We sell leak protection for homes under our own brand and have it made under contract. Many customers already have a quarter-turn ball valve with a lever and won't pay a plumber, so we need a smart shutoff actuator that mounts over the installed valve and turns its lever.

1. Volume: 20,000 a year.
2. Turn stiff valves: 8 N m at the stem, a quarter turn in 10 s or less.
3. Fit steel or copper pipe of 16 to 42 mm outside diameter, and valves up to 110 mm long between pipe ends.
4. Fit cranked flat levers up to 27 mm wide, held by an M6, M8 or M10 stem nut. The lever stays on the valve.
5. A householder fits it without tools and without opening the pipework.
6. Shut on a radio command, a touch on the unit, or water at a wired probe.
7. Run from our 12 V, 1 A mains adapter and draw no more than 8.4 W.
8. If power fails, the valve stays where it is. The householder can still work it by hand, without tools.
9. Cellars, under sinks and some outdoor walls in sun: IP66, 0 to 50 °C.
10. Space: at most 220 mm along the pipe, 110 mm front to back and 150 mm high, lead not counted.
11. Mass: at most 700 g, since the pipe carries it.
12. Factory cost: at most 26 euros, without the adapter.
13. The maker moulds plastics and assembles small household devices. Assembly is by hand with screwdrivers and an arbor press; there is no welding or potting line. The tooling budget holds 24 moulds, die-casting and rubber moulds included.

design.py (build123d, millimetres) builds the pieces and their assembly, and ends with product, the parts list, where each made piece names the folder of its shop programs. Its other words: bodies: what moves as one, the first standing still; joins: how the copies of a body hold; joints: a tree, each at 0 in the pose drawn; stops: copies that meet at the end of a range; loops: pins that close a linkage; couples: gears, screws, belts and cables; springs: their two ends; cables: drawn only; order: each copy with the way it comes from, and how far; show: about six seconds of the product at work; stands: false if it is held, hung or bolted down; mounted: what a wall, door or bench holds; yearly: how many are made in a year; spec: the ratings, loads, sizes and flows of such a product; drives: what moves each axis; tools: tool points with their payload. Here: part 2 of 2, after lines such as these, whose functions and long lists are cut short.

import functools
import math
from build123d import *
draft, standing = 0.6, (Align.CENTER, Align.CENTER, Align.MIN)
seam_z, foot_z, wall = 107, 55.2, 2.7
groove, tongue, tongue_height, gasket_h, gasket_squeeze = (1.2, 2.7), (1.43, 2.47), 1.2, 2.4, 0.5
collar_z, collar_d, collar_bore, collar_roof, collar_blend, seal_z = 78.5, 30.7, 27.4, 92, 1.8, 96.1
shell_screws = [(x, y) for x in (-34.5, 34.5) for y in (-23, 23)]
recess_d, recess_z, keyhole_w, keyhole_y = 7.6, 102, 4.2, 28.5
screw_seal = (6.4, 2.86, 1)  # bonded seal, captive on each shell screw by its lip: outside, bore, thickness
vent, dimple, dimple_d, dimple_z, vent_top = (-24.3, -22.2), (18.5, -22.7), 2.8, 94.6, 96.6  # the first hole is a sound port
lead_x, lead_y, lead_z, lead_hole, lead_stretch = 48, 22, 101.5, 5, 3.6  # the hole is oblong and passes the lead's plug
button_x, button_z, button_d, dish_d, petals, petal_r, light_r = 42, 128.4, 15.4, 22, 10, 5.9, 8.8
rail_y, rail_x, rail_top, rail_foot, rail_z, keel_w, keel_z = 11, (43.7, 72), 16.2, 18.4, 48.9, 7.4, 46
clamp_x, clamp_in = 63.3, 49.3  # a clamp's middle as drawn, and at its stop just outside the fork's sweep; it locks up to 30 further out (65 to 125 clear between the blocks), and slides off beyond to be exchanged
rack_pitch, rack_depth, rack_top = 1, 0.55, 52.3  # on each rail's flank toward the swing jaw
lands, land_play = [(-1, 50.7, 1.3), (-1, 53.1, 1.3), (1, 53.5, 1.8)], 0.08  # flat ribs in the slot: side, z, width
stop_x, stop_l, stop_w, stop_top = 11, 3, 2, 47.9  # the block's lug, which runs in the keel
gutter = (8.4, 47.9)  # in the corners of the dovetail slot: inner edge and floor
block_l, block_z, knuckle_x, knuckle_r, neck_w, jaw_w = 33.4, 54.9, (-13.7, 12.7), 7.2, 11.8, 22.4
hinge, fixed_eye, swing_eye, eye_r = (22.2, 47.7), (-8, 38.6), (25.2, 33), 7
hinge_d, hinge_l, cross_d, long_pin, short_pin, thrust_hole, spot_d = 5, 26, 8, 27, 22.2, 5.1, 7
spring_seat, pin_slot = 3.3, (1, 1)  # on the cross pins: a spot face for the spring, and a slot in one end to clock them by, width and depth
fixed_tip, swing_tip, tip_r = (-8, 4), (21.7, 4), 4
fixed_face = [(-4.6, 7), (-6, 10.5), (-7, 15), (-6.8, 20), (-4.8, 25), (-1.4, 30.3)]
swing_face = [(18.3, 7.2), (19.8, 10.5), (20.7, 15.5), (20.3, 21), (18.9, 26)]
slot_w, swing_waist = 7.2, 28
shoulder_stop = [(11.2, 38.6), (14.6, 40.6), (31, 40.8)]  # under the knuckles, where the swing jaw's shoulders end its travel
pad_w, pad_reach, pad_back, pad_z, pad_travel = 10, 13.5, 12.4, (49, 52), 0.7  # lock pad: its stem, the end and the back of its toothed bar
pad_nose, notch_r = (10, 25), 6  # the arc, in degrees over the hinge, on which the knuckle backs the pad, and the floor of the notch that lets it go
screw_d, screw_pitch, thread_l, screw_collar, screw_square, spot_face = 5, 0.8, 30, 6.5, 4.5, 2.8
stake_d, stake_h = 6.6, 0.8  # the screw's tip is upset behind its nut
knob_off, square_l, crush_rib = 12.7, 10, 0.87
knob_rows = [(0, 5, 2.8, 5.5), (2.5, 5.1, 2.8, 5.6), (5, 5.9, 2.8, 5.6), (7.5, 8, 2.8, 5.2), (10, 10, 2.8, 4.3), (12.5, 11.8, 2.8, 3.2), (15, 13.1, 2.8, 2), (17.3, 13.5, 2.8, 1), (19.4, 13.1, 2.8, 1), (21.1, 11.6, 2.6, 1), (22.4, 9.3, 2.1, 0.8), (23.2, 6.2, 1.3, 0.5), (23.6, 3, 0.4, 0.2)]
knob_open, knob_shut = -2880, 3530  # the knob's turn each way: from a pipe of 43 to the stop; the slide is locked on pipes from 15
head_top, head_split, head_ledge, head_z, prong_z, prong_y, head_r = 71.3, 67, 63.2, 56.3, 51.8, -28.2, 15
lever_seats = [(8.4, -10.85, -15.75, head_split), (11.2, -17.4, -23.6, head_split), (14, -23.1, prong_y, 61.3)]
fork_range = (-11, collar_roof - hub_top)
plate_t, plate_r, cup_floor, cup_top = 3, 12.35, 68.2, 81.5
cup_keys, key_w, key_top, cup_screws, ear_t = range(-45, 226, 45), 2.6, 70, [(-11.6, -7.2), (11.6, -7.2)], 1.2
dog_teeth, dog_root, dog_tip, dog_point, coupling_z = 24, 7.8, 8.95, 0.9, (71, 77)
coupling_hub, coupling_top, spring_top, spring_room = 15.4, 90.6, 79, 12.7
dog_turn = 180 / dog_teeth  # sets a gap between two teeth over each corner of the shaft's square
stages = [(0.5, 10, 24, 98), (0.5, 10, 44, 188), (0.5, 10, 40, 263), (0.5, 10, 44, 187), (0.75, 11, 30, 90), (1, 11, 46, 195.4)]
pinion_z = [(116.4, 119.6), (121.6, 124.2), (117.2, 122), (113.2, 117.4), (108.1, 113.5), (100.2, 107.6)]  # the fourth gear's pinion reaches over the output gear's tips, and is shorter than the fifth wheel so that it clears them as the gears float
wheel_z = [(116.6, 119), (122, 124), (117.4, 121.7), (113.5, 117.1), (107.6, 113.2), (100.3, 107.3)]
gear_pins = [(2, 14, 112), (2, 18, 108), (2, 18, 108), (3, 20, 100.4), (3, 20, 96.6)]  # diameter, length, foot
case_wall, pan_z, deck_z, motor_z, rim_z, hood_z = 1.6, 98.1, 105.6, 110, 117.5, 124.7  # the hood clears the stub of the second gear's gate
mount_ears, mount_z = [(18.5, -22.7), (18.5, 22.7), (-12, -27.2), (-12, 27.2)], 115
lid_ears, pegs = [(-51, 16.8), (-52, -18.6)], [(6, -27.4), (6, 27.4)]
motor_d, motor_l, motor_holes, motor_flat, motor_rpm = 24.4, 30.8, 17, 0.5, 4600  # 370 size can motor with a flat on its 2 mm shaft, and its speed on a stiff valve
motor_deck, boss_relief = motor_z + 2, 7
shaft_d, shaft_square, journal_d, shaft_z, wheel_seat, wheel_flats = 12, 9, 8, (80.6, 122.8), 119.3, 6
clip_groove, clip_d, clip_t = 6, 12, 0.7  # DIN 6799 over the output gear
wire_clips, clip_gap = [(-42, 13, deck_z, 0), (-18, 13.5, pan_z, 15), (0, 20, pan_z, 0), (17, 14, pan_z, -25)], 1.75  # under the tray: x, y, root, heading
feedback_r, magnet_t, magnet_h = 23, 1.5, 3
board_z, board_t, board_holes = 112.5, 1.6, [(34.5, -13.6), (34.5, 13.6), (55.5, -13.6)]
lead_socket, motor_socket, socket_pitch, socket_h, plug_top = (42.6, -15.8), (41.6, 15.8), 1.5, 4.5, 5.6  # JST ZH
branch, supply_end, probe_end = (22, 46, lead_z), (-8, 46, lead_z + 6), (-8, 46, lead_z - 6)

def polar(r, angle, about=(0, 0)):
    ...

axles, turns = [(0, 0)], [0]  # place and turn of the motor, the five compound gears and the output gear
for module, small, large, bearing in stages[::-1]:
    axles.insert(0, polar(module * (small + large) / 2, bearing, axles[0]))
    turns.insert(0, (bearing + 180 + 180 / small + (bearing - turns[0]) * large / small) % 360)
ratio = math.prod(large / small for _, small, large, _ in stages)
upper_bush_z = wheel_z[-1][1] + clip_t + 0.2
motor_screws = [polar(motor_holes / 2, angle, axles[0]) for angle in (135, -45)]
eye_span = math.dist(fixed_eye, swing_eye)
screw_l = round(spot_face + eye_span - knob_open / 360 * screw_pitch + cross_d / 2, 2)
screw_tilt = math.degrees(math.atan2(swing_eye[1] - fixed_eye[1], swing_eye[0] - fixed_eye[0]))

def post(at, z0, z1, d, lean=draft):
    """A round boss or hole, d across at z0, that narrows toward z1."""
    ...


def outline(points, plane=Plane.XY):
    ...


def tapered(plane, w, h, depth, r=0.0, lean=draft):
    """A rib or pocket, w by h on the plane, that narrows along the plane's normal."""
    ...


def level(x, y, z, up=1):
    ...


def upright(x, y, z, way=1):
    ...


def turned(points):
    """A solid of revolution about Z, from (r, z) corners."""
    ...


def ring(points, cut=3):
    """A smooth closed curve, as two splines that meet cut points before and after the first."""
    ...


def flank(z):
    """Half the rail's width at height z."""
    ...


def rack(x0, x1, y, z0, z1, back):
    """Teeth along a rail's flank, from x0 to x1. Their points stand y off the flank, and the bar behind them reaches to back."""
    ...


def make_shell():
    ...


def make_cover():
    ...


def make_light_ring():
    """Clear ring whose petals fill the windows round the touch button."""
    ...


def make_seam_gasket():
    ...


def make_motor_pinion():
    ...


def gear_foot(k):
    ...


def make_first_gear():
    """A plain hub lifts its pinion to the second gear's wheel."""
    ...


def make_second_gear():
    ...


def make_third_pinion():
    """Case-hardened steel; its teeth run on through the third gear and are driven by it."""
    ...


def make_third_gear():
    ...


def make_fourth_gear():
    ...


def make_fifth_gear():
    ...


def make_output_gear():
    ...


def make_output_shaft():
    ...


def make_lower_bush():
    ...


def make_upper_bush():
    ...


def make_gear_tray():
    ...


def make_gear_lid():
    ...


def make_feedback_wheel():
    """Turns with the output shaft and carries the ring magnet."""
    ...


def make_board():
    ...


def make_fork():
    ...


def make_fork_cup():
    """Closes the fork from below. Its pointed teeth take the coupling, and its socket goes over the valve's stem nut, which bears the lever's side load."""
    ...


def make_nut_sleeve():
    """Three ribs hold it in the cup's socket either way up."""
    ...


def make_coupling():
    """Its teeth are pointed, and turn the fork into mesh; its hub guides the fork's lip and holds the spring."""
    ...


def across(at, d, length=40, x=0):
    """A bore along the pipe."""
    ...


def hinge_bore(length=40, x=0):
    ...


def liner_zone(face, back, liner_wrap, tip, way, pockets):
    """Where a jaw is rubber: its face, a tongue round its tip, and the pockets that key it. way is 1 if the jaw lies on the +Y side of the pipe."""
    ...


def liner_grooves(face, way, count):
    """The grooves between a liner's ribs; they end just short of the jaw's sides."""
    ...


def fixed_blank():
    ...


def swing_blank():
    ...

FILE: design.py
fixed_rubber = (fixed_face, -15.5, 7.9, fixed_tip, -1, [(3.7, 7.6, 5, 2.6, -11.6), (4.5, 12.6, 7, 4, -14.4), (4.5, 18.2, 7, 4, -16.4), (4.5, 23.2, 7, 3, -17), (5, 28, 8, 3.6, -17.4)])
swing_rubber = (swing_face, 28.8, 6.7, swing_tip, 1, [(3.7, 7.6, 5, 2.6, 25.8), (4.5, 12.6, 7, 4, 28.4), (4.5, 18.6, 7, 4.8, 29.8), (7.1, 24, 3.8, 3.2, 30.2)])
fixed_ribs, swing_ribs = (fixed_face, -1, 7), (swing_face, 1, 6)
# pockets in the slide block's floor: x, y, length, width, floor
block_pockets = [(8.2, 0, 6.2, 4.6, 37.8), (8.6, 6.2, 7, 2.6, 40.4), (9.4, -6.2, 9, 2.6, 44.6)]
heel_holes = [(-9.7, 13.6, 4.8, 52), (9.7, 13.6, 4.8, 47.4), (9.5, 16, 2.8, 52.4)]  # cored from below: x, y, diameter, roof
relief = (33.4, 15, 4.8, -16.2)  # behind the screw's slot: z, width, height, floor
relief_lean = 4  # of its roof behind the cross pin, where the mould's halves shut on each other in the slot


def under_relief_roof():
    """All that lies under the leaning part of the relief's roof."""
    z, w, h, floor = relief
    roof = lambda y: z + h / 2 - 0.15 + (y - fixed_eye[0]) * math.tan(math.radians(relief_lean))
    return Solid.extrude(outline([(floor, z - h), (8, z - h), (8, roof(8)), (floor, roof(floor))], Plane.YZ.offset(-w)), (2 * w, 0, 0))


@functools.cache
def make_fixed_jaw():
    """Slide block and fixed jaw in one."""
    wall_y = hinge[0] - knuckle_r - 0.3
    with BuildPart() as jaw:
        add(fixed_blank())
        add(liner_zone(*fixed_rubber), mode=Mode.SUBTRACT)
        for s, end in zip((-1, 1), knuckle_x):  # two knuckles
            with BuildSketch(level(0, 0, 38)) as notch:
                Polygon((end + s * 0.05, 16.5), (s * 20, 16.5), (s * 20, 31), (end - s * 0.1, 31), align=None)
                fillet(notch.vertices().sort_by_distance((0, 0, 0))[0], 1)
            extrude(amount=20, dir=(0, 0, 1), mode=Mode.SUBTRACT)
        with BuildPart(mode=Mode.SUBTRACT):
            extrude(outline([(wall_y, 56), (wall_y, hinge[1]), (wall_y - 6.5, 36), (31, 36), (31, 56)], Plane.YZ), 10, both=True)
            add(tapered(upright(0, 31, 46, -1), neck_w + 0.7, 30, 25), mode=Mode.INTERSECT)
        extrude(outline([*shoulder_stop, (31, 36), (shoulder_stop[0][0], 36)], Plane.YZ), block_l, both=True, mode=Mode.SUBTRACT)
        # dovetail slot, with ribs that bear on the rail
        half = [(flank(56) + 0.6, 56), (flank(gutter[1]) + 0.6, gutter[1]), gutter, (gutter[0], rail_z - 0.15), (keel_w / 2 + 0.3, rail_z - 0.15), (keel_w / 2 + 0.25, keel_z - 0.7)]
        extrude(outline([(s * y, z) for s in (1, -1) for y, z in half[::s]], Plane.YZ), block_l, both=True, mode=Mode.SUBTRACT)
        for s, z, w in lands:
            rib = [(s * (flank(z + way * high) + off), z + way * high) for way in (1, -1) for off, high in ((0.8, w / 2 + 0.3), (land_play, w / 2))[::way]]
            extrude(outline(rib, Plane.YZ), block_l / 2 - 1.2, both=True)
        add(tapered(level(-stop_x - stop_l / 2, 0, keel_z - 0.7), stop_l, stop_w, stop_top - keel_z + 0.7))
        add([tapered(level(s * x, y, rail_z, -1), w, h, rail_z - floor, 0.8, 1) for x, y, w, h, floor in block_pockets for s in (-1, 1)], mode=Mode.SUBTRACT)
        add([post(at, 37, roof, d) for *at, d, roof in heel_holes], mode=Mode.SUBTRACT)
        z, w, h, floor = relief
        add(tapered(upright(0, 6, z, -1), w, h, 6 - floor, 1.2) & under_relief_roof(), mode=Mode.SUBTRACT)
        # the lock pad's window, and the groove for its bar
        add(tapered(upright(0, wall_y + 2, sum(pad_z) / 2, -1), pad_w + 0.3, pad_z[1] - pad_z[0] + 0.34, 7.8), mode=Mode.SUBTRACT)
        add(tapered(Plane((block_l / 2, pad_back + pad_travel - 2.05, sum(pad_z) / 2), x_dir=(0, 1, 0), z_dir=(-1, 0, 0)), 4.4, pad_z[1] - pad_z[0] + 0.46, (block_l - pad_w) / 2 + 0.5), mode=Mode.SUBTRACT)
        # the screw's slot, from both sides
        add(tapered(upright(0, -21, 38.9), slot_w + 0.3, 15.2, 21 + fixed_eye[0], slot_w / 2, draft), mode=Mode.SUBTRACT)
        add(tapered(upright(0, 16, 37.5, -1), slot_w + 0.5, 12.4, 16 - fixed_eye[0], slot_w / 2, draft), mode=Mode.SUBTRACT)
        add([across(fixed_eye, cross_d + 0.2), across(hinge, hinge_d - 0.06)], mode=Mode.SUBTRACT)
        for s in (-1, 1):  # arrows on the block
            extrude(outline([(s * 3.2, block_z + 0.2), (s * 3.2, block_z - 2.6), (s * 14.5, block_z + 0.2)], Plane.XZ.offset(11.9)), 3, dir=(0, -1, 0), mode=Mode.SUBTRACT)
    return jaw.part


@functools.cache
def make_swing_jaw():
    with BuildPart() as jaw:
        add(swing_blank())
        add(liner_zone(*swing_rubber), mode=Mode.SUBTRACT)
        # the notch that lets the lock pad go when the jaws are shut
        notch = [polar(r, 180 + angle, hinge) for r, angle in ((knuckle_r + 0.6, -1), (notch_r, 5), (notch_r, 24), (knuckle_r + 1.6, 42), (knuckle_r + 3, 20))]
        extrude(outline(notch, Plane.YZ), neck_w, both=True, mode=Mode.SUBTRACT)
        add(tapered(upright(0, 34, 31.3, -1), slot_w + 0.25, 14.8, 34 - swing_waist, slot_w / 2, draft), mode=Mode.SUBTRACT)
        add(tapered(upright(0, 15, 34.7), slot_w + 0.25, 16.8, swing_waist - 15, slot_w / 2, draft), mode=Mode.SUBTRACT)
        add([across(swing_eye, cross_d + 0.2), hinge_bore()], mode=Mode.SUBTRACT)
    return jaw.part


def make_fixed_liner():
    with BuildPart() as liner:
        add(fixed_blank())
        add(liner_zone(*fixed_rubber), mode=Mode.INTERSECT)
        add(liner_grooves(*fixed_ribs), mode=Mode.SUBTRACT)
    return liner.part


def make_swing_liner():
    with BuildPart() as liner:
        add(swing_blank())
        add(liner_zone(*swing_rubber), mode=Mode.INTERSECT)
        add(liner_grooves(*swing_ribs), mode=Mode.SUBTRACT)
    return liner.part


def make_lock_pad():
    """Toothed bolt. The swing jaw's knuckle pushes it into the rail's rack and backs it; tightening the knob wedges the rail in its slot.
    With the jaws shut, the rack pushes it back into the knuckle's notch."""
    low, high = pad_z
    nose = [polar(knuckle_r + 0.02, 180 - angle, hinge) for angle in (pad_nose[0] + 1, sum(pad_nose) / 2, pad_nose[1])]
    with BuildPart() as pad:
        with BuildSketch(Plane.YZ):
            with BuildLine():
                ThreePointArc(*nose)
                Polyline(nose[2], (nose[2][0] - 0.9 * (high - nose[2][1]), high - 0.04), (pad_back, high), (pad_back, low), nose[0])
            make_face()
        extrude(amount=pad_w / 2, both=True)
        add(rack(-4.5 * rack_pitch, pad_reach, 0.04 - rack_depth, low, high, pad_back + 1))
        with Locations((0, pad_back, low)):
            Box(pad_w, 2.4, high - low, align=(Align.CENTER, Align.MAX, Align.MIN))
        with Locations((pad_w / 2, pad_back, low)):
            Box(pad_reach, 2, high - low, align=(Align.MIN, Align.MIN, Align.MIN), mode=Mode.SUBTRACT)
    return pad.part


def cross_pin(length, hole, *spots):
    """Lies along Z; the clamp screw crosses it along Y."""
    r, end = cross_d / 2, length / 2
    with BuildPart() as pin:
        add(turned([(0, -end), (r - 0.4, -end), (r, 0.4 - end), (r, end - 0.4), (r - 0.4, end), (0, end)]))
        with Locations(upright(0, 0, 0)):
            Cylinder(hole / 2, cross_d, mode=Mode.SUBTRACT)
        with Locations(*(upright(0, y, 0, math.copysign(1, y)) for y in spots)):
            Cylinder(spot_d / 2, 2, align=standing, mode=Mode.SUBTRACT)
        with Locations((0, 0, -end)):
            Box(cross_d, *pin_slot, align=standing, mode=Mode.SUBTRACT)
    return pin.part


def make_long_thrust_pin():
    return cross_pin(long_pin, thrust_hole, -spot_face, spring_seat)


def make_short_thrust_pin():
    return cross_pin(short_pin, thrust_hole, -spot_face, spring_seat)


def make_long_nut_pin():
    return cross_pin(long_pin, screw_d, -spring_seat)


def make_short_nut_pin():
    return cross_pin(short_pin, screw_d, -spring_seat)


def make_clamp_screw(tip=None):
    """M5; its collar bears on the thrust pin at z = 0, and its square takes the knob. tip: its end before it is upset."""
    neck = knob_off - spot_face
    tip = tip or [(0, -screw_l - stake_h), (stake_d / 2 - 0.3, -screw_l - stake_h), (stake_d / 2, 0.3 - screw_l - stake_h), (stake_d / 2, -screw_l), (screw_d / 2, -screw_l)]
    with BuildPart() as screw:
        add(turned([*tip, (screw_d / 2, 0), (screw_collar / 2, 0), (screw_collar / 2, neck), (0, neck)]))
        with BuildSketch(level(0, 0, neck)):
            Rectangle(screw_square, screw_square)
        extrude(amount=square_l)
    return screw.part


@functools.cache
def make_knob():
    def section(z, span, thick, hub):
        radii = []
        for k in range(48):
            angle = math.atan2(math.sin(k * math.pi / 24) * max(thick, hub), math.cos(k * math.pi / 24) * max(span, hub))
            low, top = 0, 20
            for _ in range(20):
                r = (low + top) / 2
                low, top = (r, top) if math.hypot(max(abs(r * math.cos(angle)) - span + thick, 0), r * math.sin(angle)) < thick else (low, r)
            radii.append((*polar((r ** 10 + hub ** 10) ** 0.1, math.degrees(angle)), z))
        return ring(radii, 7)

    with BuildPart() as knob:
        add(Solid.make_loft([section(*row) for row in knob_rows]))
        add(tapered(level(0, 0, 0), screw_square + 0.3, screw_square + 0.3, square_l + 1, lean=0.5), mode=Mode.SUBTRACT)
        with PolarLocations(screw_square / 2 + 0.37, 4):  # they hold it on with about 30 N
            add(post((0, 0), square_l + 1, square_l / 2, crush_rib, 1))
    return knob.part


# ---------------------------------------------------------------- springs and bought parts

def sleeve(outer, inner, length):
    with BuildPart() as tube:
        with BuildSketch():
            Circle(outer / 2)
            Circle(inner / 2, mode=Mode.SUBTRACT)
        extrude(amount=length)
    return tube.part


# coil springs: outside, wire, fitted length
fork_spring, jaw_spring, touch_spring = (12.2, 0.9, spring_top - cup_floor), (6.7, 0.7, eye_span - 2 * spring_seat), (5, 0.4, button_z - 2 - board_z)


def make_fork_spring():
    return sleeve(fork_spring[0], fork_spring[0] - 2 * fork_spring[1], fork_spring[2])


def make_jaw_spring():
    return sleeve(jaw_spring[0], jaw_spring[0] - 2 * jaw_spring[1], jaw_spring[2])


def make_touch_spring():
    return sleeve(touch_spring[0], touch_spring[0] - 2 * touch_spring[1], touch_spring[2])


def make_motor():
    with BuildPart() as motor:
        add(turned([(1.02, 1.6), (3.2, 1.6), (3.2, 0), (motor_d / 2 - 0.8, 0), (motor_d / 2, -0.8), (motor_d / 2, -motor_l), (3.2, -motor_l), (3.2, -motor_l - 1.5), (0, -motor_l - 1.5), (0, -motor_l), (1.02, -motor_l)]))
        add([post((x, 0), 0, -3.5, 3, 0) for x in (-motor_holes / 2, motor_holes / 2)], mode=Mode.SUBTRACT)
        with Locations((0, -9, -motor_l - 1.5), (0, 9, -motor_l - 1.5)):
            Box(2, 0.4, 3)
    return motor.part


def make_motor_rotor():
    with BuildPart() as rotor:
        add(turned([(0, 0.1 - motor_l), (1, 0.1 - motor_l), (1, 9.8), (0.8, 10), (0, 10)]))
        with Locations((motor_flat + 1, 0, pinion_z[0][0] - motor_z)):
            Box(2, 2, 5, align=standing, mode=Mode.SUBTRACT)
    return rotor.part


def dowel(d, length):
    return turned([(0, 0), (0.4 * d, 0), (d / 2, d / 10), (d / 2, length - d / 10), (0.4 * d, length), (0, length)])


def pan_screw(d, length, head, high, point):
    with BuildPart() as screw:
        add(turned([(0, -length), (0.1 * d if point else 0.38 * d, -length), (d / 2, (0.8 if point else 0.12) * d - length), (d / 2, 0), (head / 2, 0), (head / 2, 0.5 * high), (0.32 * head, high), (0, high)]))
        for w, h in ((0.55 * head, 0.13 * head), (0.13 * head, 0.55 * head)):
            add(tapered(level(0, 0, high, -1), w, h, 0.6 * high, lean=5), mode=Mode.SUBTRACT)
    return screw.part


def make_o_ring():
    with BuildPart() as seal:
        Torus((shaft_d + 1.5) / 2, 0.75)
    return seal.part


def make_e_clip():
    with BuildPart() as clip:
        with BuildSketch():
            Circle(clip_d / 2)
            Circle(clip_groove / 2, mode=Mode.SUBTRACT)
            Rectangle(clip_d, 0.88 * clip_groove, align=(Align.MIN, Align.CENTER), mode=Mode.SUBTRACT)
        extrude(amount=clip_t)
    return clip.part


def make_grommet():
    """Moulded on the lead; z = 0 is the wall's outer face."""
    with BuildPart() as grommet:
        for (z0, d0), (z1, d1) in (((-4.4, 4.8), (-2.3, 6.4)), ((-2.3, lead_hole + 0.3), (0, lead_hole + 0.3)), ((0, 7.6), (2, 7.6))):
            for z, d in ((z0, d0), (z1, d1)):
                with BuildSketch(level(0, 0, z)):
                    SlotCenterToCenter(lead_stretch, d)
            loft(ruled=True)
        add(post((0, 0), 2, 7, 5.8, 5.7))
        Hole(1.8)
    return grommet.part


def lead_part(d, length):
    """A moulding on the lead."""
    return turned([(1.8, 0), (2.4, 0), (d / 2, 0.3 * length), (d / 2, length - 0.5), (d / 2 - 0.5, length), (1.8, length)])


def make_supply_coupling():
    with BuildPart() as coupling:
        add(lead_part(9, 16))
        with BuildSketch(level(0, 0, 15)):
            RegularPolygon(6, 12)
            Circle(2.8, mode=Mode.SUBTRACT)
        extrude(amount=9)
    return coupling.part


def socket(ways):
    """JST ZH header; the slot in its wall keys the plug."""
    with BuildPart() as header:
        Box(ways * socket_pitch + 1.5, 3.5, socket_h, align=standing)
        with Locations((0, 0, 1)):
            Box(ways * socket_pitch + 0.5, 2.4, socket_h, align=standing, mode=Mode.SUBTRACT)
        with Locations((0, 1.5, 1)):
            Box(1.1, 1, socket_h, align=standing, mode=Mode.SUBTRACT)
    return header.part


def plug(ways):
    with BuildPart() as housing:
        with BuildSketch(level(0, 0, 1)):
            Rectangle(ways * socket_pitch + 0.52, 2.42)
            with Locations((0, 1.4)):
                Rectangle(1, 0.6)
        extrude(amount=socket_h - 1)
        with Locations((0, 0, socket_h)):
            Box(ways * socket_pitch + 1.5, 2.6, plug_top - socket_h, align=standing)
    return housing.part


# ---------------------------------------------------------------- assembly

left_clamp, right_clamp = Location((-clamp_x, -rail_y, 0)), Location((clamp_x, rail_y, 0), (0, 0, 180))
clamps = (left_clamp, right_clamp)
# Both knobs face the front: each screw enters at the left clamp's fixed jaw and at the right clamp's swing jaw. Y runs along the screw from its thrust pin.
screw_lines = (left_clamp * Location((0, *fixed_eye), (screw_tilt, 0, 0)), right_clamp * Location((0, *swing_eye), (screw_tilt + 180, 0, 0)))
crosswise, outward, inward = Location((0, 0, 0), (0, 90, 0)), Location((0, 0, 0), (90, 0, 0)), Location((0, 0, 0), (-90, 0, 0))
nut_place = Location((0, eye_span, 0))
upside_down, leftward = Location((0, 0, 0), (180, 0, 0)), Location((0, 0, 0), (0, -90, 0))
board_top = board_z + board_t
lead_place, motor_place = Location((*lead_socket, board_top), (0, 0, 180)), Location((*motor_socket, board_top))


def gear_place(k):
    return Location((*axles[k], gear_foot(k)), (0, 0, turns[k]))


if __name__ == "__main__":
    fixed_jaw, swing_jaw, fixed_liner, swing_liner, lock_pad = make_fixed_jaw(), make_swing_jaw(), make_fixed_liner(), make_swing_liner(), make_lock_pad()
    clamp_screw, knob, opener, hinge_pin = make_clamp_screw(), make_knob(), make_jaw_spring(), dowel(hinge_d, hinge_l)
    large_screw, small_screw = pan_screw(2.9, 16, 5.5, 2.4, True), pan_screw(2.2, 6.5, 4.2, 1.8, True)
    machine_screw, pins = pan_screw(3, 5, 5.6, 2.4, False), [dowel(d, length) for d, length, _ in gear_pins]
    assembly = Compound(children=[
        Location((0, 0, 0)) * make_shell(),  # Lower shell-1
        Location((0, 0, 0)) * make_cover(),  # Cover-1
        Location((button_x, 0, button_z - 2)) * make_light_ring(),  # Light ring-1
        Location((0, 0, seam_z + tongue_height - gasket_squeeze / 2)) * make_seam_gasket(),  # Seam gasket-1
        *[Location((*at, recess_z - screw_seal[2])) * sleeve(*screw_seal) for at in shell_screws],  # Screw seal
        *[Location((*at, recess_z - screw_seal[2])) * upside_down * large_screw for at in shell_screws],  # Shell screw
        Location((0, 0, seal_z - 1.05)) * make_o_ring(),  # Shaft seal-1
        Location((*vent, vent_top)) * turned([(0, 0), (3, 0), (3, 0.3), (0, 0.3)]),  # Vent membrane-1
        Location((lead_x, lead_y, lead_z)) * inward * make_grommet(),  # Lead grommet-1
        Location(branch) * leftward * lead_part(7, 10),  # Lead branch-1
        Location(supply_end) * leftward * make_supply_coupling(),  # Supply coupling-1
        Location(probe_end) * leftward * lead_part(7.5, 22),  # Probe socket-1
        Location((0, 0, 0)) * make_gear_tray(),  # Gear tray-1
        Location((0, 0, 0)) * make_gear_lid(),  # Gear lid-1
        Location((0, 0, pinion_z[-1][0])) * make_lower_bush(),  # Lower bush-1
        Location((0, 0, upper_bush_z)) * upside_down * make_upper_bush(),  # Upper bush-1
        Location((*axles[0], motor_z), (0, 0, 135)) * make_motor(),  # Motor-1
        Location((*axles[0], motor_z), (0, 0, turns[0])) * make_motor_rotor(),  # Motor rotor-1
        *[Location((*at, motor_deck)) * machine_screw for at in motor_screws],  # Motor screw
        Location((*axles[0], pinion_z[0][0]), (0, 0, turns[0])) * make_motor_pinion(),  # Motor pinion-1
        Location((*axles[1], gear_pins[0][2])) * pins[0],  # First gear pin-1
        *[Location((*axles[k], gear_pins[1][2])) * pins[1] for k in (2, 3)],  # Fast gear pin
        *[Location((*axles[k], gear_pins[k - 1][2])) * pins[3] for k in (4, 5)],  # Slow gear pin
        gear_place(1) * make_first_gear(),  # First gear-1
        gear_place(2) * make_second_gear(),  # Second gear-1
        gear_place(3) * make_third_gear(),  # Third gear-1
        gear_place(3) * make_third_pinion(),  # Third pinion-1
        gear_place(4) * make_fourth_gear(),  # Fourth gear-1
        gear_place(5) * make_fifth_gear(),  # Fifth gear-1
        Location((0, 0, wheel_z[-1][0])) * make_output_gear(),  # Output gear-1
        Location((0, 0, shaft_z[0])) * make_output_shaft(),  # Output shaft-1
        Location((0, 0, wheel_z[-1][1])) * make_e_clip(),  # Shaft clip-1
        *[Location((*at, rim_z + case_wall)) * small_screw for at in lid_ears],  # Lid screw
        *[Location((*at, rim_z + case_wall)) * large_screw for at in mount_ears],  # Mount screw
        Location((0, 0, wheel_seat)) * make_feedback_wheel(),  # Feedback wheel-1
        Location((0, 0, shaft_z[1] + 0.2 - magnet_h)) * sleeve(2 * (feedback_r + magnet_t), 2 * feedback_r + 0.1, magnet_h),  # Ring magnet-1

        Location((0, 0, shaft_z[1] + 1.2)) * machine_screw,  # Wheel screw-1
        Location((0, 0, board_z)) * make_board(),  # Board-1
        *[Location((*at, board_top)) * small_screw for at in board_holes],  # Board screw
        Location((button_x, 0, board_z)) * make_touch_spring(),  # Touch spring-1
        lead_place * socket(4),  # Lead socket-1
        lead_place * plug(4),  # Lead plug-1
        motor_place * socket(2),  # Motor socket-1
        motor_place * plug(2),  # Motor plug-1
        Location((0, 0, 0)) * make_fork(),  # Fork-1
        Location((0, 0, 0)) * make_fork_cup(),  # Fork cup-1
        *[Location((*at, head_z + plate_t - ear_t)) * upside_down * small_screw for at in cup_screws],  # Cup screw
        Location((0, 0, head_z)) * make_nut_sleeve(),  # Nut sleeve-1
        Location((0, 0, coupling_z[0]), (0, 0, dog_turn)) * make_coupling(),  # Coupling-1
        Location((0, 0, spring_top)) * upside_down * pan_screw(4, 10, 8, 3.1, False),  # Coupling screw-1
        Location((0, 0, cup_floor)) * make_fork_spring(),  # Fork spring-1
        *[place * fixed_jaw for place in clamps],  # Fixed jaw
        *[place * fixed_liner for place in clamps],  # Fixed liner
        *[place * swing_jaw for place in clamps],  # Swing jaw
        *[place * swing_liner for place in clamps],  # Swing liner
        *[place * lock_pad for place in clamps],  # Lock pad
        *[place * Location(((sum(knuckle_x) - hinge_l) / 2, *hinge)) * crosswise * hinge_pin for place in clamps],  # Hinge pin
        screw_lines[0] * crosswise * make_long_thrust_pin(),  # Long thrust pin-1
        screw_lines[0] * nut_place * crosswise * make_short_nut_pin(),  # Short nut pin-1
        screw_lines[1] * leftward * make_short_thrust_pin(),  # Short thrust pin-1
        screw_lines[1] * nut_place * leftward * make_long_nut_pin(),  # Long nut pin-1
        *[line * Location((0, spring_seat, 0)) * inward * opener for line in screw_lines],  # Jaw spring
        *[line * Location((0, -spot_face, 0)) * outward * clamp_screw for line in screw_lines],  # Clamp screw
        *[line * Location((0, -knob_off, 0)) * outward * Location((0, 0, 0), (0, 0, 90)) * knob for line in screw_lines],  # Knob
    ])


def made(material, finish=None, **more):
    return {"material": material, **({"finish": finish} if finish else {}), **more}


def on_line(line, y=0):
    return list((line * Location((0, y, 0))).position)


white, grey, rubber_grey, steel = "#f4f4f2 plastic", "#8f8b84 plastic", "#9d9d9d plastic", "stainless steel"
shop_pieces = {
    "Lower shell": made("ASA", white),
    "Cover": made("ASA", white),
    "Light ring": made("PC", "clear"),
    "Seam gasket": made("silicone", "white rubber"),
    "Lower bush": made("sintered bronze", "bronze"),
    "Upper bush": made("sintered bronze", "bronze"),
    "Gear tray": made("PA6-GF30", "#e6e4d2 plastic"),
    "Gear lid": made("PA6-GF30", "#e6e4d2 plastic"),
    "Motor pinion": made("acetal (POM)", "white plastic"),
    "First gear": made("PA6", "white plastic"),
    "Second gear": made("PBT-GF30", "white plastic"),
    "Third gear": made("PA6-GF30", "white plastic"),
    "Third pinion": made("case-hardening steel 16MnCr5", "steel"),
    "Fourth gear": made("sintered steel", "steel"),
    "Fifth gear": made("sintered steel", "steel"),
    "Output gear": made("sintered steel", "blackened steel"),
    "Output shaft": made("stainless steel 303", steel, threads=[{"male": False, "d": 4, "pitch": 0.7, "from": [0, 0, 0], "to": [0, 0, 10]}, {"male": False, "d": 3, "pitch": 0.5, "from": [0, 0, shaft_z[1] - shaft_z[0]], "to": [0, 0, shaft_z[1] - shaft_z[0] - 6.5]}]),
    "Feedback wheel": made("ABS", "white plastic"),
    "Board": made("FR4"),
    "Touch spring": made("stainless steel 304", steel),
    "Fork": made("PA6-GF30", grey),
    "Fork cup": made("PA6-GF30", grey),
    "Nut sleeve": made("PA6-GF30", grey),
    "Coupling": made("zinc", "nickel"),
    "Fork spring": made("stainless steel 304", steel),
    "Fixed jaw": made("PA6-GF30", white),
    "Swing jaw": made("PA6-GF30", white),
    "Fixed liner": made("TPE", rubber_grey),
    "Swing liner": made("TPE", rubber_grey),
    "Lock pad": made("PA6-GF30", white),
    "Long thrust pin": made("stainless steel 420", steel),
    "Short thrust pin": made("stainless steel 420", steel),
    **{name: made("stainless steel 420", steel, threads=[{"male": False, "d": screw_d, "pitch": screw_pitch, "from": [0, -spring_seat, 0], "to": [0, cross_d / 2, 0]}]) for name in ("Long nut pin", "Short nut pin")},
    "Jaw spring": made("stainless steel 304", steel),
    "Clamp screw": made("stainless steel 304", steel, set=True, threads=[{"male": True, "d": screw_d, "pitch": screw_pitch, "from": [0, 0, -screw_l], "to": [0, 0, thread_l - screw_l]}]),
    "Knob": made("ASA", "#2fa3c2 plastic"),
}
motor_name = "DC motor 370 size, 12 V 6000 rpm, 0.7 A at 12 mN m, with PTC thermal protector in its end cap"
lead_name = "four-core 12 V 1 A lead with moulded grommet, IP67 screw coupling and 3.5 mm probe socket"
bought_pieces = {
    "Motor": {"bought": motor_name, "finish": "zinc steel", "grams": 52, "threads": [{"male": False, "d": 3, "pitch": 0.5, "from": [x, 0, 0], "to": [x, 0, -3.5]} for x in (-motor_holes / 2, motor_holes / 2)]},
    "Motor rotor": {"bought": motor_name, "finish": "steel", "grams": 1},
    "Screw seal": {"bought": "self-centring bonded seal for 2.9 screws, 6.4 x 1, stainless steel and NBR", "material": "stainless steel 304", "finish": steel},
    "Shaft seal": {"bought": "ORING 12x1.5", "material": "rubber NBR"},
    "Vent membrane": {"bought": "self-adhesive ePTFE acoustic vent 6 x 0.3, IP67", "finish": "white plastic", "grams": 0.01},
    "Lead grommet": {"bought": lead_name, "material": "rubber", "finish": "white rubber"},
    **{name: {"bought": lead_name, "material": "PVC", "finish": white} for name in ("Lead branch", "Supply coupling", "Probe socket")},
    **{name: {"bought": f"JST ZH {kind}, 1 A", "material": "PA6", "finish": "white plastic"}
       for name, kind in (("Lead socket", "header B4B-ZR"), ("Lead plug", "plug ZHR-4"), ("Motor socket", "header B2B-ZR"), ("Motor plug", "plug ZHR-2"))},
    "Ring magnet": {"bought": "bonded ferrite ring magnet 49 x 46 x 3, two poles, magnetised across its diameter", "finish": "black plastic", "grams": 2.5},
    "Shell screw": {"bought": "TAPPING 2.9x16", "finish": steel},
    "Mount screw": {"bought": "TAPPING 2.9x16", "finish": steel},
    "Lid screw": {"bought": "TAPPING 2.2x6.5"},
    "Board screw": {"bought": "TAPPING 2.2x6.5"},
    "Cup screw": {"bought": "TAPPING 2.2x6.5", "finish": steel},
    "Shaft clip": {"bought": f"DIN6799 {clip_groove}"},
    "Motor screw": {"bought": "ISO7045 M3x5"},
    "Wheel screw": {"bought": "ISO7045 M3x5"},
    "Coupling screw": {"bought": "ISO7045 M4x10", "finish": steel},
    **{name: {"bought": f"hardened and ground dowel pin ISO 8734, {d} x {length}", "material": "bearing steel 100Cr6", "finish": "steel"}
       for name, (d, length, _) in zip(("First gear pin", "Fast gear pin", "Slow gear pin"), (gear_pins[0], gear_pins[1], gear_pins[3]))},
    "Hinge pin": {"bought": f"stainless grooved pin ISO 8745, {hinge_d} x {hinge_l}", "material": "stainless steel 303", "finish": steel},
}

up, down = [0, 0, 1], [0, 0, -1]
train = ["motor", "first gear", "second gear", "third gear", "fourth gear", "fifth gear", "valve"]
train_copies = ["Motor pinion-1", "First gear-1", "Second gear-1", "Third gear-1", "Fourth gear-1", "Fifth gear-1", "Output gear-1"]
pin_copies = ["First gear pin-1", "Fast gear pin-1", "Fast gear pin-2", "Slow gear pin-1", "Slow gear pin-2"]
bodies = {"housing": ["Lower shell-1"], "motor": ["Motor rotor-1", "Motor pinion-1"], **{name: [copy] for name, copy in zip(train[1:6], train_copies[1:6])},
          "output": ["Output shaft-1", "Output gear-1", "Shaft clip-1", "Feedback wheel-1", "Ring magnet-1", "Wheel screw-1", "Coupling-1", "Coupling screw-1", "Fork spring-1"],
          "fork": ["Fork-1", "Fork cup-1", "Cup screw-1", "Cup screw-2", "Nut sleeve-1"]}
bodies["third gear"].append("Third pinion-1")
meshes = [[a.replace("Third gear", "Third pinion"), b] for a, b in zip(train_copies, train_copies[1:])]
joints = [
    # The ring magnet gives the shaft's angle over a whole turn; the controller learns the valve's own stops within this range.
    {"name": "valve", "type": "hinge", "on": "housing", "moves": "output", "at": [0, 0, pan_z], "axis": up, "range": [-100, 100]},
    {"name": "fork lift", "type": "slide", "on": "output", "moves": "fork", "at": [0, 0, coupling_z[1]], "axis": up, "range": list(fork_range), "holds_by": "load"},
    *({"name": name, "type": "hinge", "on": "housing", "moves": name, "at": [*at, pinion_z[k][0]], "axis": up} for k, (name, at) in enumerate(zip(train[:6], axles))),
]
joins = [
    ["Light ring-1", "Cover-1", "glue"], ["Vent membrane-1", "Lower shell-1", "glue"], ["Lead grommet-1", "Lower shell-1", "snap"],
    # Light presses that only locate: the bushes' flanges are shut in by the output gear and its clip, and the pins by the lid and the cover.
    ["Lower bush-1", "Gear tray-1", "press"], ["Upper bush-1", "Gear lid-1", "press"], *([pin, "Gear tray-1", "press"] for pin in pin_copies),
    ["Motor pinion-1", "Motor rotor-1", "press"], ["Third gear-1", "Third pinion-1", "press"], ["Ring magnet-1", "Feedback wheel-1", "glue"], ["Touch spring-1", "Board-1", "solder"],
    # Held by beads, lips or ribs that give
    ["Seam gasket-1", "Cover-1", "press"], ["Nut sleeve-1", "Fork cup-1", "press"], *([f"Screw seal-{n}", f"Shell screw-{n}", "press"] for n in range(1, 5)),
    ["Coupling screw-1", "Output shaft-1", "glue"], ["Wheel screw-1", "Output shaft-1", "glue"], ["Motor screw-1", "Motor-1", "glue"], ["Motor screw-2", "Motor-1", "glue"],
    *(join for name in ("Lead", "Motor") for join in ([f"{name} socket-1", "Board-1", "solder"], [f"{name} plug-1", f"{name} socket-1", "press"])),
]
stops = [{"joint": "fork lift", "at": end, "between": ["Fork-1", other]} for end, other in zip(fork_range, ("Coupling-1", "Lower shell-1"))]
springs = [{"copy": "Fork spring-1", "from": ["fork", [0, 0, cup_floor]], "to": ["output", [0, 0, spring_top]]}]


def copies(name, count):
    return [f"{name}-{k + 1}" for k in range(count)]


def drop(*names, travel=30):
    return {"put": list(names), "from": up, "travel": travel}


def lift(*names, travel=30):
    return {"put": list(names), "from": down, "travel": travel}


loops, swing_groups, clamp_steps = [], [], {}
for n, (side, place, line, thrust, nut) in enumerate(zip(("left", "right"), clamps, screw_lines, ("Long thrust pin-1", "Short thrust pin-1"), ("Short nut pin-1", "Long nut pin-1")), 1):
    block, lock, jaw, pin, barrel, screw = (f"{side} {what}" for what in ("block", "lock", "jaw", "thrust pin", "nut", "screw"))
    fixed, swing, pad, sense = f"Fixed jaw-{n}", f"Swing jaw-{n}", f"Lock pad-{n}", 1 if side == "left" else -1
    along = [b - a for a, b in zip(on_line(line), on_line(line, 1))]
    back = [-v for v in along]
    bodies |= {block: [fixed, f"Fixed liner-{n}", f"Hinge pin-{n}"], lock: [pad], jaw: [swing, f"Swing liner-{n}"], pin: [thrust, f"Jaw spring-{n}"], barrel: [nut], screw: [f"Clamp screw-{n}", f"Knob-{n}"]}
    travel, shut = [clamp_x - rail_x[1] - block_l / 2 - 1, clamp_x - clamp_in], {f"{side} knob": knob_shut}
    joints += [
        # The pad's teeth lock the slide unless the jaws are shut.
        {"name": f"{side} slide", "type": "slide", "on": "housing", "moves": block, "at": [-sense * clamp_x, -sense * rail_y, rail_z], "axis": [sense, 0, 0], "range": travel, "comes_out": True,
         "holds_by": [pad, "Lower shell-1"], "after": {**shut, lock: pad_travel}},
        {"name": lock, "type": "slide", "on": block, "moves": lock, "at": list((place * Location((0, pad_back, sum(pad_z) / 2))).position), "axis": [0, sense, 0], "range": [0, pad_travel], "holds_by": [pad, swing], "after": shut},
        {"name": jaw, "type": "hinge", "on": block, "moves": jaw, "at": list((place * Location((0, *hinge))).position), "axis": [sense, 0, 0]},
        {"name": pin, "type": "hinge", "on": block if side == "left" else jaw, "moves": pin, "at": on_line(line), "axis": [1, 0, 0]},
        {"name": barrel, "type": "hinge", "on": jaw if side == "left" else block, "moves": barrel, "at": on_line(line, eye_span), "axis": [1, 0, 0]},
        {"name": f"{side} knob", "type": "screw", "on": barrel, "moves": screw, "at": on_line(line, eye_span), "axis": along, "pitch": screw_pitch, "range": [knob_open, knob_shut]},
    ]
    loops += [{"between": [pin, screw], "at": on_line(line, y), "axis": along} for y in (-2, 2)]
    stops += [{"joint": f"{side} slide", "at": travel[1], "between": [fixed, "Lower shell-1"]},
              {"joint": lock, "at": 0, "between": [pad, "Lower shell-1"]}, {"joint": lock, "at": pad_travel, "between": [pad, fixed]},
              {"joint": f"{side} knob", "at": knob_open, "between": [f"Clamp screw-{n}", nut]}, {"joint": f"{side} knob", "at": knob_shut, "between": [swing, fixed]}]
    springs.append({"copy": f"Jaw spring-{n}", "from": [pin, on_line(line, spring_seat)], "to": [barrel, on_line(line, eye_span - spring_seat)]})
    # The knob is driven by its square, and is meant to pull off.
    joins += [[f"Fixed liner-{n}", fixed, "overmould"], [f"Swing liner-{n}", swing, "overmould"], [f"Hinge pin-{n}", fixed, "press"], [f"Knob-{n}", f"Clamp screw-{n}", "press"]]
    # A blade in its slot sets each cross pin's depth and turn. The screw guides the spring while the jaws are brought together, and its tip is upset last.
    front = [{"put": [thrust], "from": [-1, 0, 0], "travel": 30}, {"put": [f"Clamp screw-{n}"], "from": back, "travel": 55}, {"put": [f"Jaw spring-{n}"], "from": along, "travel": 50}]
    rear = [{"put": [nut], "from": [-1, 0, 0], "travel": 30}]
    in_fixed, in_swing, apart = (front, rear, along) if side == "left" else (rear, front, back)
    swing_groups.append({"group": f"{side} swing", "steps": [{"put": [swing]}, {"put": [f"Swing liner-{n}"], "in_place": "poured"}, *in_swing]})
    clamp_steps[side] = [
        {"put": [fixed]}, {"put": [f"Fixed liner-{n}"], "in_place": "poured"}, {"put": [pad], "path": [[0, -8 * sense, 0], [0, 0, 15]]}, *in_fixed,
        # The rail slides into the block while the pad is still free to give way.
        {"put": ["@housing" if side == "left" else "@housing and left clamp"], "from": [sense, 0, 0], "travel": 30, "aside": {pad: [0, sense * pad_travel, 0]}},
        {"put": [f"@{side} swing"], "from": apart, "travel": 55}, {"put": [f"Hinge pin-{n}"], "from": [1, 0, 0], "travel": 30}, {"put": [f"Knob-{n}"], "from": back, "travel": 15}]


def wire(d, colour, *points):
    """A cable in the housing, through points and their directions."""
    return {"d": d, "finish": f"{colour} rubber", "through": [["housing", list(at), list(way)] for at, way in points]}


# The motor's wires leave its tags, climb the left leg, run side by side through the clips under the gear tray, and come up round the board's rear edge.
wires, west, north, south = [], (-1, 0, 0), (0, 1, 0), (0, -1, 0)
plug_z, tag_z = board_top + plug_top, motor_z - motor_l - 3
for s, colour, angle in ((-1, "black", 45), (1, "red", 225)):
    x, tag = motor_socket[0] + s * socket_pitch / 2, polar(9, angle, axles[0])
    clipped = [((*polar(-s * 0.45, heading + 90, at), z - 1.2), (*polar(1, heading), 0)) for *at, z, heading in wire_clips]
    wires.append(wire(0.9, colour, ((*tag, tag_z), down), ((-52 + s, 10.5 - s, 71), (0.3, 1, 0)), ((-50.5 + s, 17.5, 79), up), ((-49 + s, 14 - s / 2, 98), (0.2, -0.2, 1)), *clipped,
                      ((33, 7.8 - s * 0.6, 99), (1, 0, 0.4)), ((x, 16, 107), (0, 1, 0.5)), ((x, 22.2, 114), up), ((x, 22.2, plug_z), up), ((x, 19, plug_z + 3.2), south), ((x, motor_socket[1], plug_z), down)))
# The lead's four cores run from the grommet under the board and come up round its front edge.
for k, colour in enumerate(("red", "black", "yellow", "white")):
    x, (dx, dz) = lead_socket[0] + (1.5 - k) * socket_pitch, polar(0.8, 45 + 90 * (k, -1, 1, 2)[k])
    wires.append(wire(0.9, colour, ((lead_x + dx, lead_y - 4.4, lead_z + dz), south), ((x + 2, 0, 104), (-0.2, -1, 0.1)), ((x, -15, 107), (0, -1, 0.4)),
                      ((x, -22.2, 114), up), ((x, -22.2, plug_z), up), ((x, -19, plug_z + 3.2), north), ((x, lead_socket[1], plug_z), down)))
wires.append(wire(3.5, "white", ((lead_x, lead_y - 4.4, lead_z), north), ((lead_x, branch[1] - 13, lead_z), north), ((lead_x - 13, *branch[1:]), west), ((branch[0] - 10, *branch[1:]), west)))
wires += [wire(3, "white", ((branch[0] - 10, *branch[1:]), west), (end, west)) for end in (supply_end, probe_end)]

product = {
    "name": "Ball valve servo",
    "yearly": 20000,
    "pieces": {**{name: {"folder": name.lower().replace(" ", "_"), **piece} for name, piece in shop_pieces.items()}, **bought_pieces},
    "bodies": bodies,
    "joins": joins,
    "joints": joints,
    "stops": stops,
    "loops": loops,
    "springs": springs,
    "couples": [{"follows": train[k], "drive": train[k + 1], "ratio": -stages[k][2] / stages[k][1], "between": meshes[k]} for k in range(5, -1, -1)],
    # 12 mN m at 0.7 A, through six meshes of 90% each, give the peak; the controller caps the current at the rated torque.
    "drives": [{"joint": "valve", "by": ["Motor-1", "Motor rotor-1"], "rated": 8, "peak": 13, "speed": round(6 * motor_rpm / ratio)}],
    # The fork carries no weight: its load is the valve's friction, under "loads".
    "tools": [{"on": "Fork-1", "at": [0, 0, head_z], "payload_kg": 0}],
    # 12 V, 1 A from a bought mains adapter, which is left out: supply coupling, lead cores 1 and 2, J1, fuse F1, reverse diode D1.
    # Suppressor D5 clamps this rail when the lever is forced by hand and the motor generates.
    # 3.3 V, 0.15 A from converter U3: radio controller U1, watchdog U8, Hall sensors U5 and U6, touch key U4, thermometer U7, lamps and buzzer, all on the board.
    # Motor: H-bridge U2 (3.6 A), limited to 0.7 A by shunt R2, then J2 and two wires of 0.14 mm2. A touch on the key stops it; there is no brake.
    # If the controller hangs, U8 resets it, which switches the bridge off; the motor's own PTC ends a lasting stall.
    # Water probe, an accessory that is left out: probe socket, lead cores 3 and 4, J1, input of U1.
    "cables": wires,
    "order": [
        {"group": "motor", "steps": [{"put": ["Motor-1", "Motor rotor-1"]}]},
        {"group": "lid", "steps": [{"put": ["Gear lid-1"]}, lift("Upper bush-1")]},
        {"group": "third", "steps": [{"put": ["Third pinion-1"]}, drop("Third gear-1")]},
        {"group": "shaft", "steps": [{"put": ["Output shaft-1"]}, drop("Output gear-1"), {"put": ["Shaft clip-1"], "from": [-1, 0, 0], "travel": 30}]},
        # The teeth, the pins and the shaft's cone are greased, and the motor's wires are pressed into the tray's clips.
        {"group": "gearbox", "steps": [
            {"put": ["Gear tray-1"]}, drop("Lower bush-1"), drop(*pin_copies), lift("@motor"), drop(*copies("Motor screw", 2)), drop("Motor pinion-1"),
            drop("@shaft", travel=55), drop("Fifth gear-1"), drop("Fourth gear-1"), drop("@third"), drop("First gear-1"), drop("Second gear-1"), drop("@lid"), drop(*copies("Lid screw", 2))]},
        {"group": "feedback", "steps": [{"put": ["Feedback wheel-1"]}, lift("Ring magnet-1")]},
        {"group": "board", "steps": [{"put": ["Board-1"]}, drop("Touch spring-1", "Lead socket-1", "Motor socket-1")]},
        {"group": "cover", "steps": [{"put": ["Cover-1"]}, lift("Light ring-1", "Seam gasket-1")]},
        *({"group": f"sealed screw {n}", "steps": [{"put": [f"Shell screw-{n}"]}, drop(f"Screw seal-{n}")]} for n in range(1, 5)),
        {"group": "fork", "steps": [{"put": ["Fork-1"]}, lift("Coupling-1"), lift("Fork spring-1"), lift("Fork cup-1"), lift(*copies("Cup screw", 2))]},
        {"group": "housing", "steps": [
            {"put": ["Lower shell-1"]}, drop("Shaft seal-1", "Vent membrane-1"),
            # The lead comes finished; its plug goes through the oblong hole ahead of the grommet.
            {"put": ["Lead grommet-1", "Lead branch-1", "Supply coupling-1", "Probe socket-1"], "from": [0, 1, 0], "travel": 15},
            drop("@gearbox", travel=50), drop(*copies("Mount screw", 4)), drop("@feedback"), drop("Wheel screw-1"),
            drop("@board"), drop(*copies("Board screw", 3)), drop("Lead plug-1", "Motor plug-1"),
            drop("@cover"), *(lift(f"@sealed screw {n}") for n in range(1, 5)),
            lift("@fork"), lift("Coupling screw-1"), lift("Nut sleeve-1")]},
        *swing_groups,
        {"group": "housing and left clamp", "steps": clamp_steps["left"]},
        *clamp_steps["right"],
    ],
    "show": [
        {"move": {"left knob": knob_shut, "right knob": knob_shut, "fork lift": fork_range[0]}, "seconds": 0.8},
        {"move": {"left lock": pad_travel, "right lock": pad_travel}, "seconds": 0.1},
        {"move": {"left slide": clamp_x - clamp_in, "right slide": clamp_x - clamp_in}, "seconds": 0.6},
        {"move": {"left lock": 0, "right lock": 0}, "seconds": 0.1},
        {"move": {"left knob": -1440, "right knob": -1440}, "seconds": 1},
        {"move": {"left knob": 0, "right knob": 0, "fork lift": 0}, "seconds": 0.8},
        {"light": True, "seconds": 0.2},
        {"move": {"valve": 90}, "seconds": 1.6},
        {"move": {"valve": 0}, "seconds": 1.6},
    ],
    "stands": False,
    "mounted": ["Fixed liner-1", "Fixed liner-2"],
    "spec": {"size": [None, None, 133], "grams": 603, "volts": 12, "watts": 8.4, "ip": 66, "loads": [
        {"joint": "valve", "newton_metres": 8}, {"joint": "left knob", "newton_metres": 1.5}, {"joint": "right knob", "newton_metres": 1.5},
        {"on": "Fork-1", "newtons": 300, "way": [1, 0, 0], "at": [lever_seats[-1][0], prong_y + 1.5, head_z]}]},
}
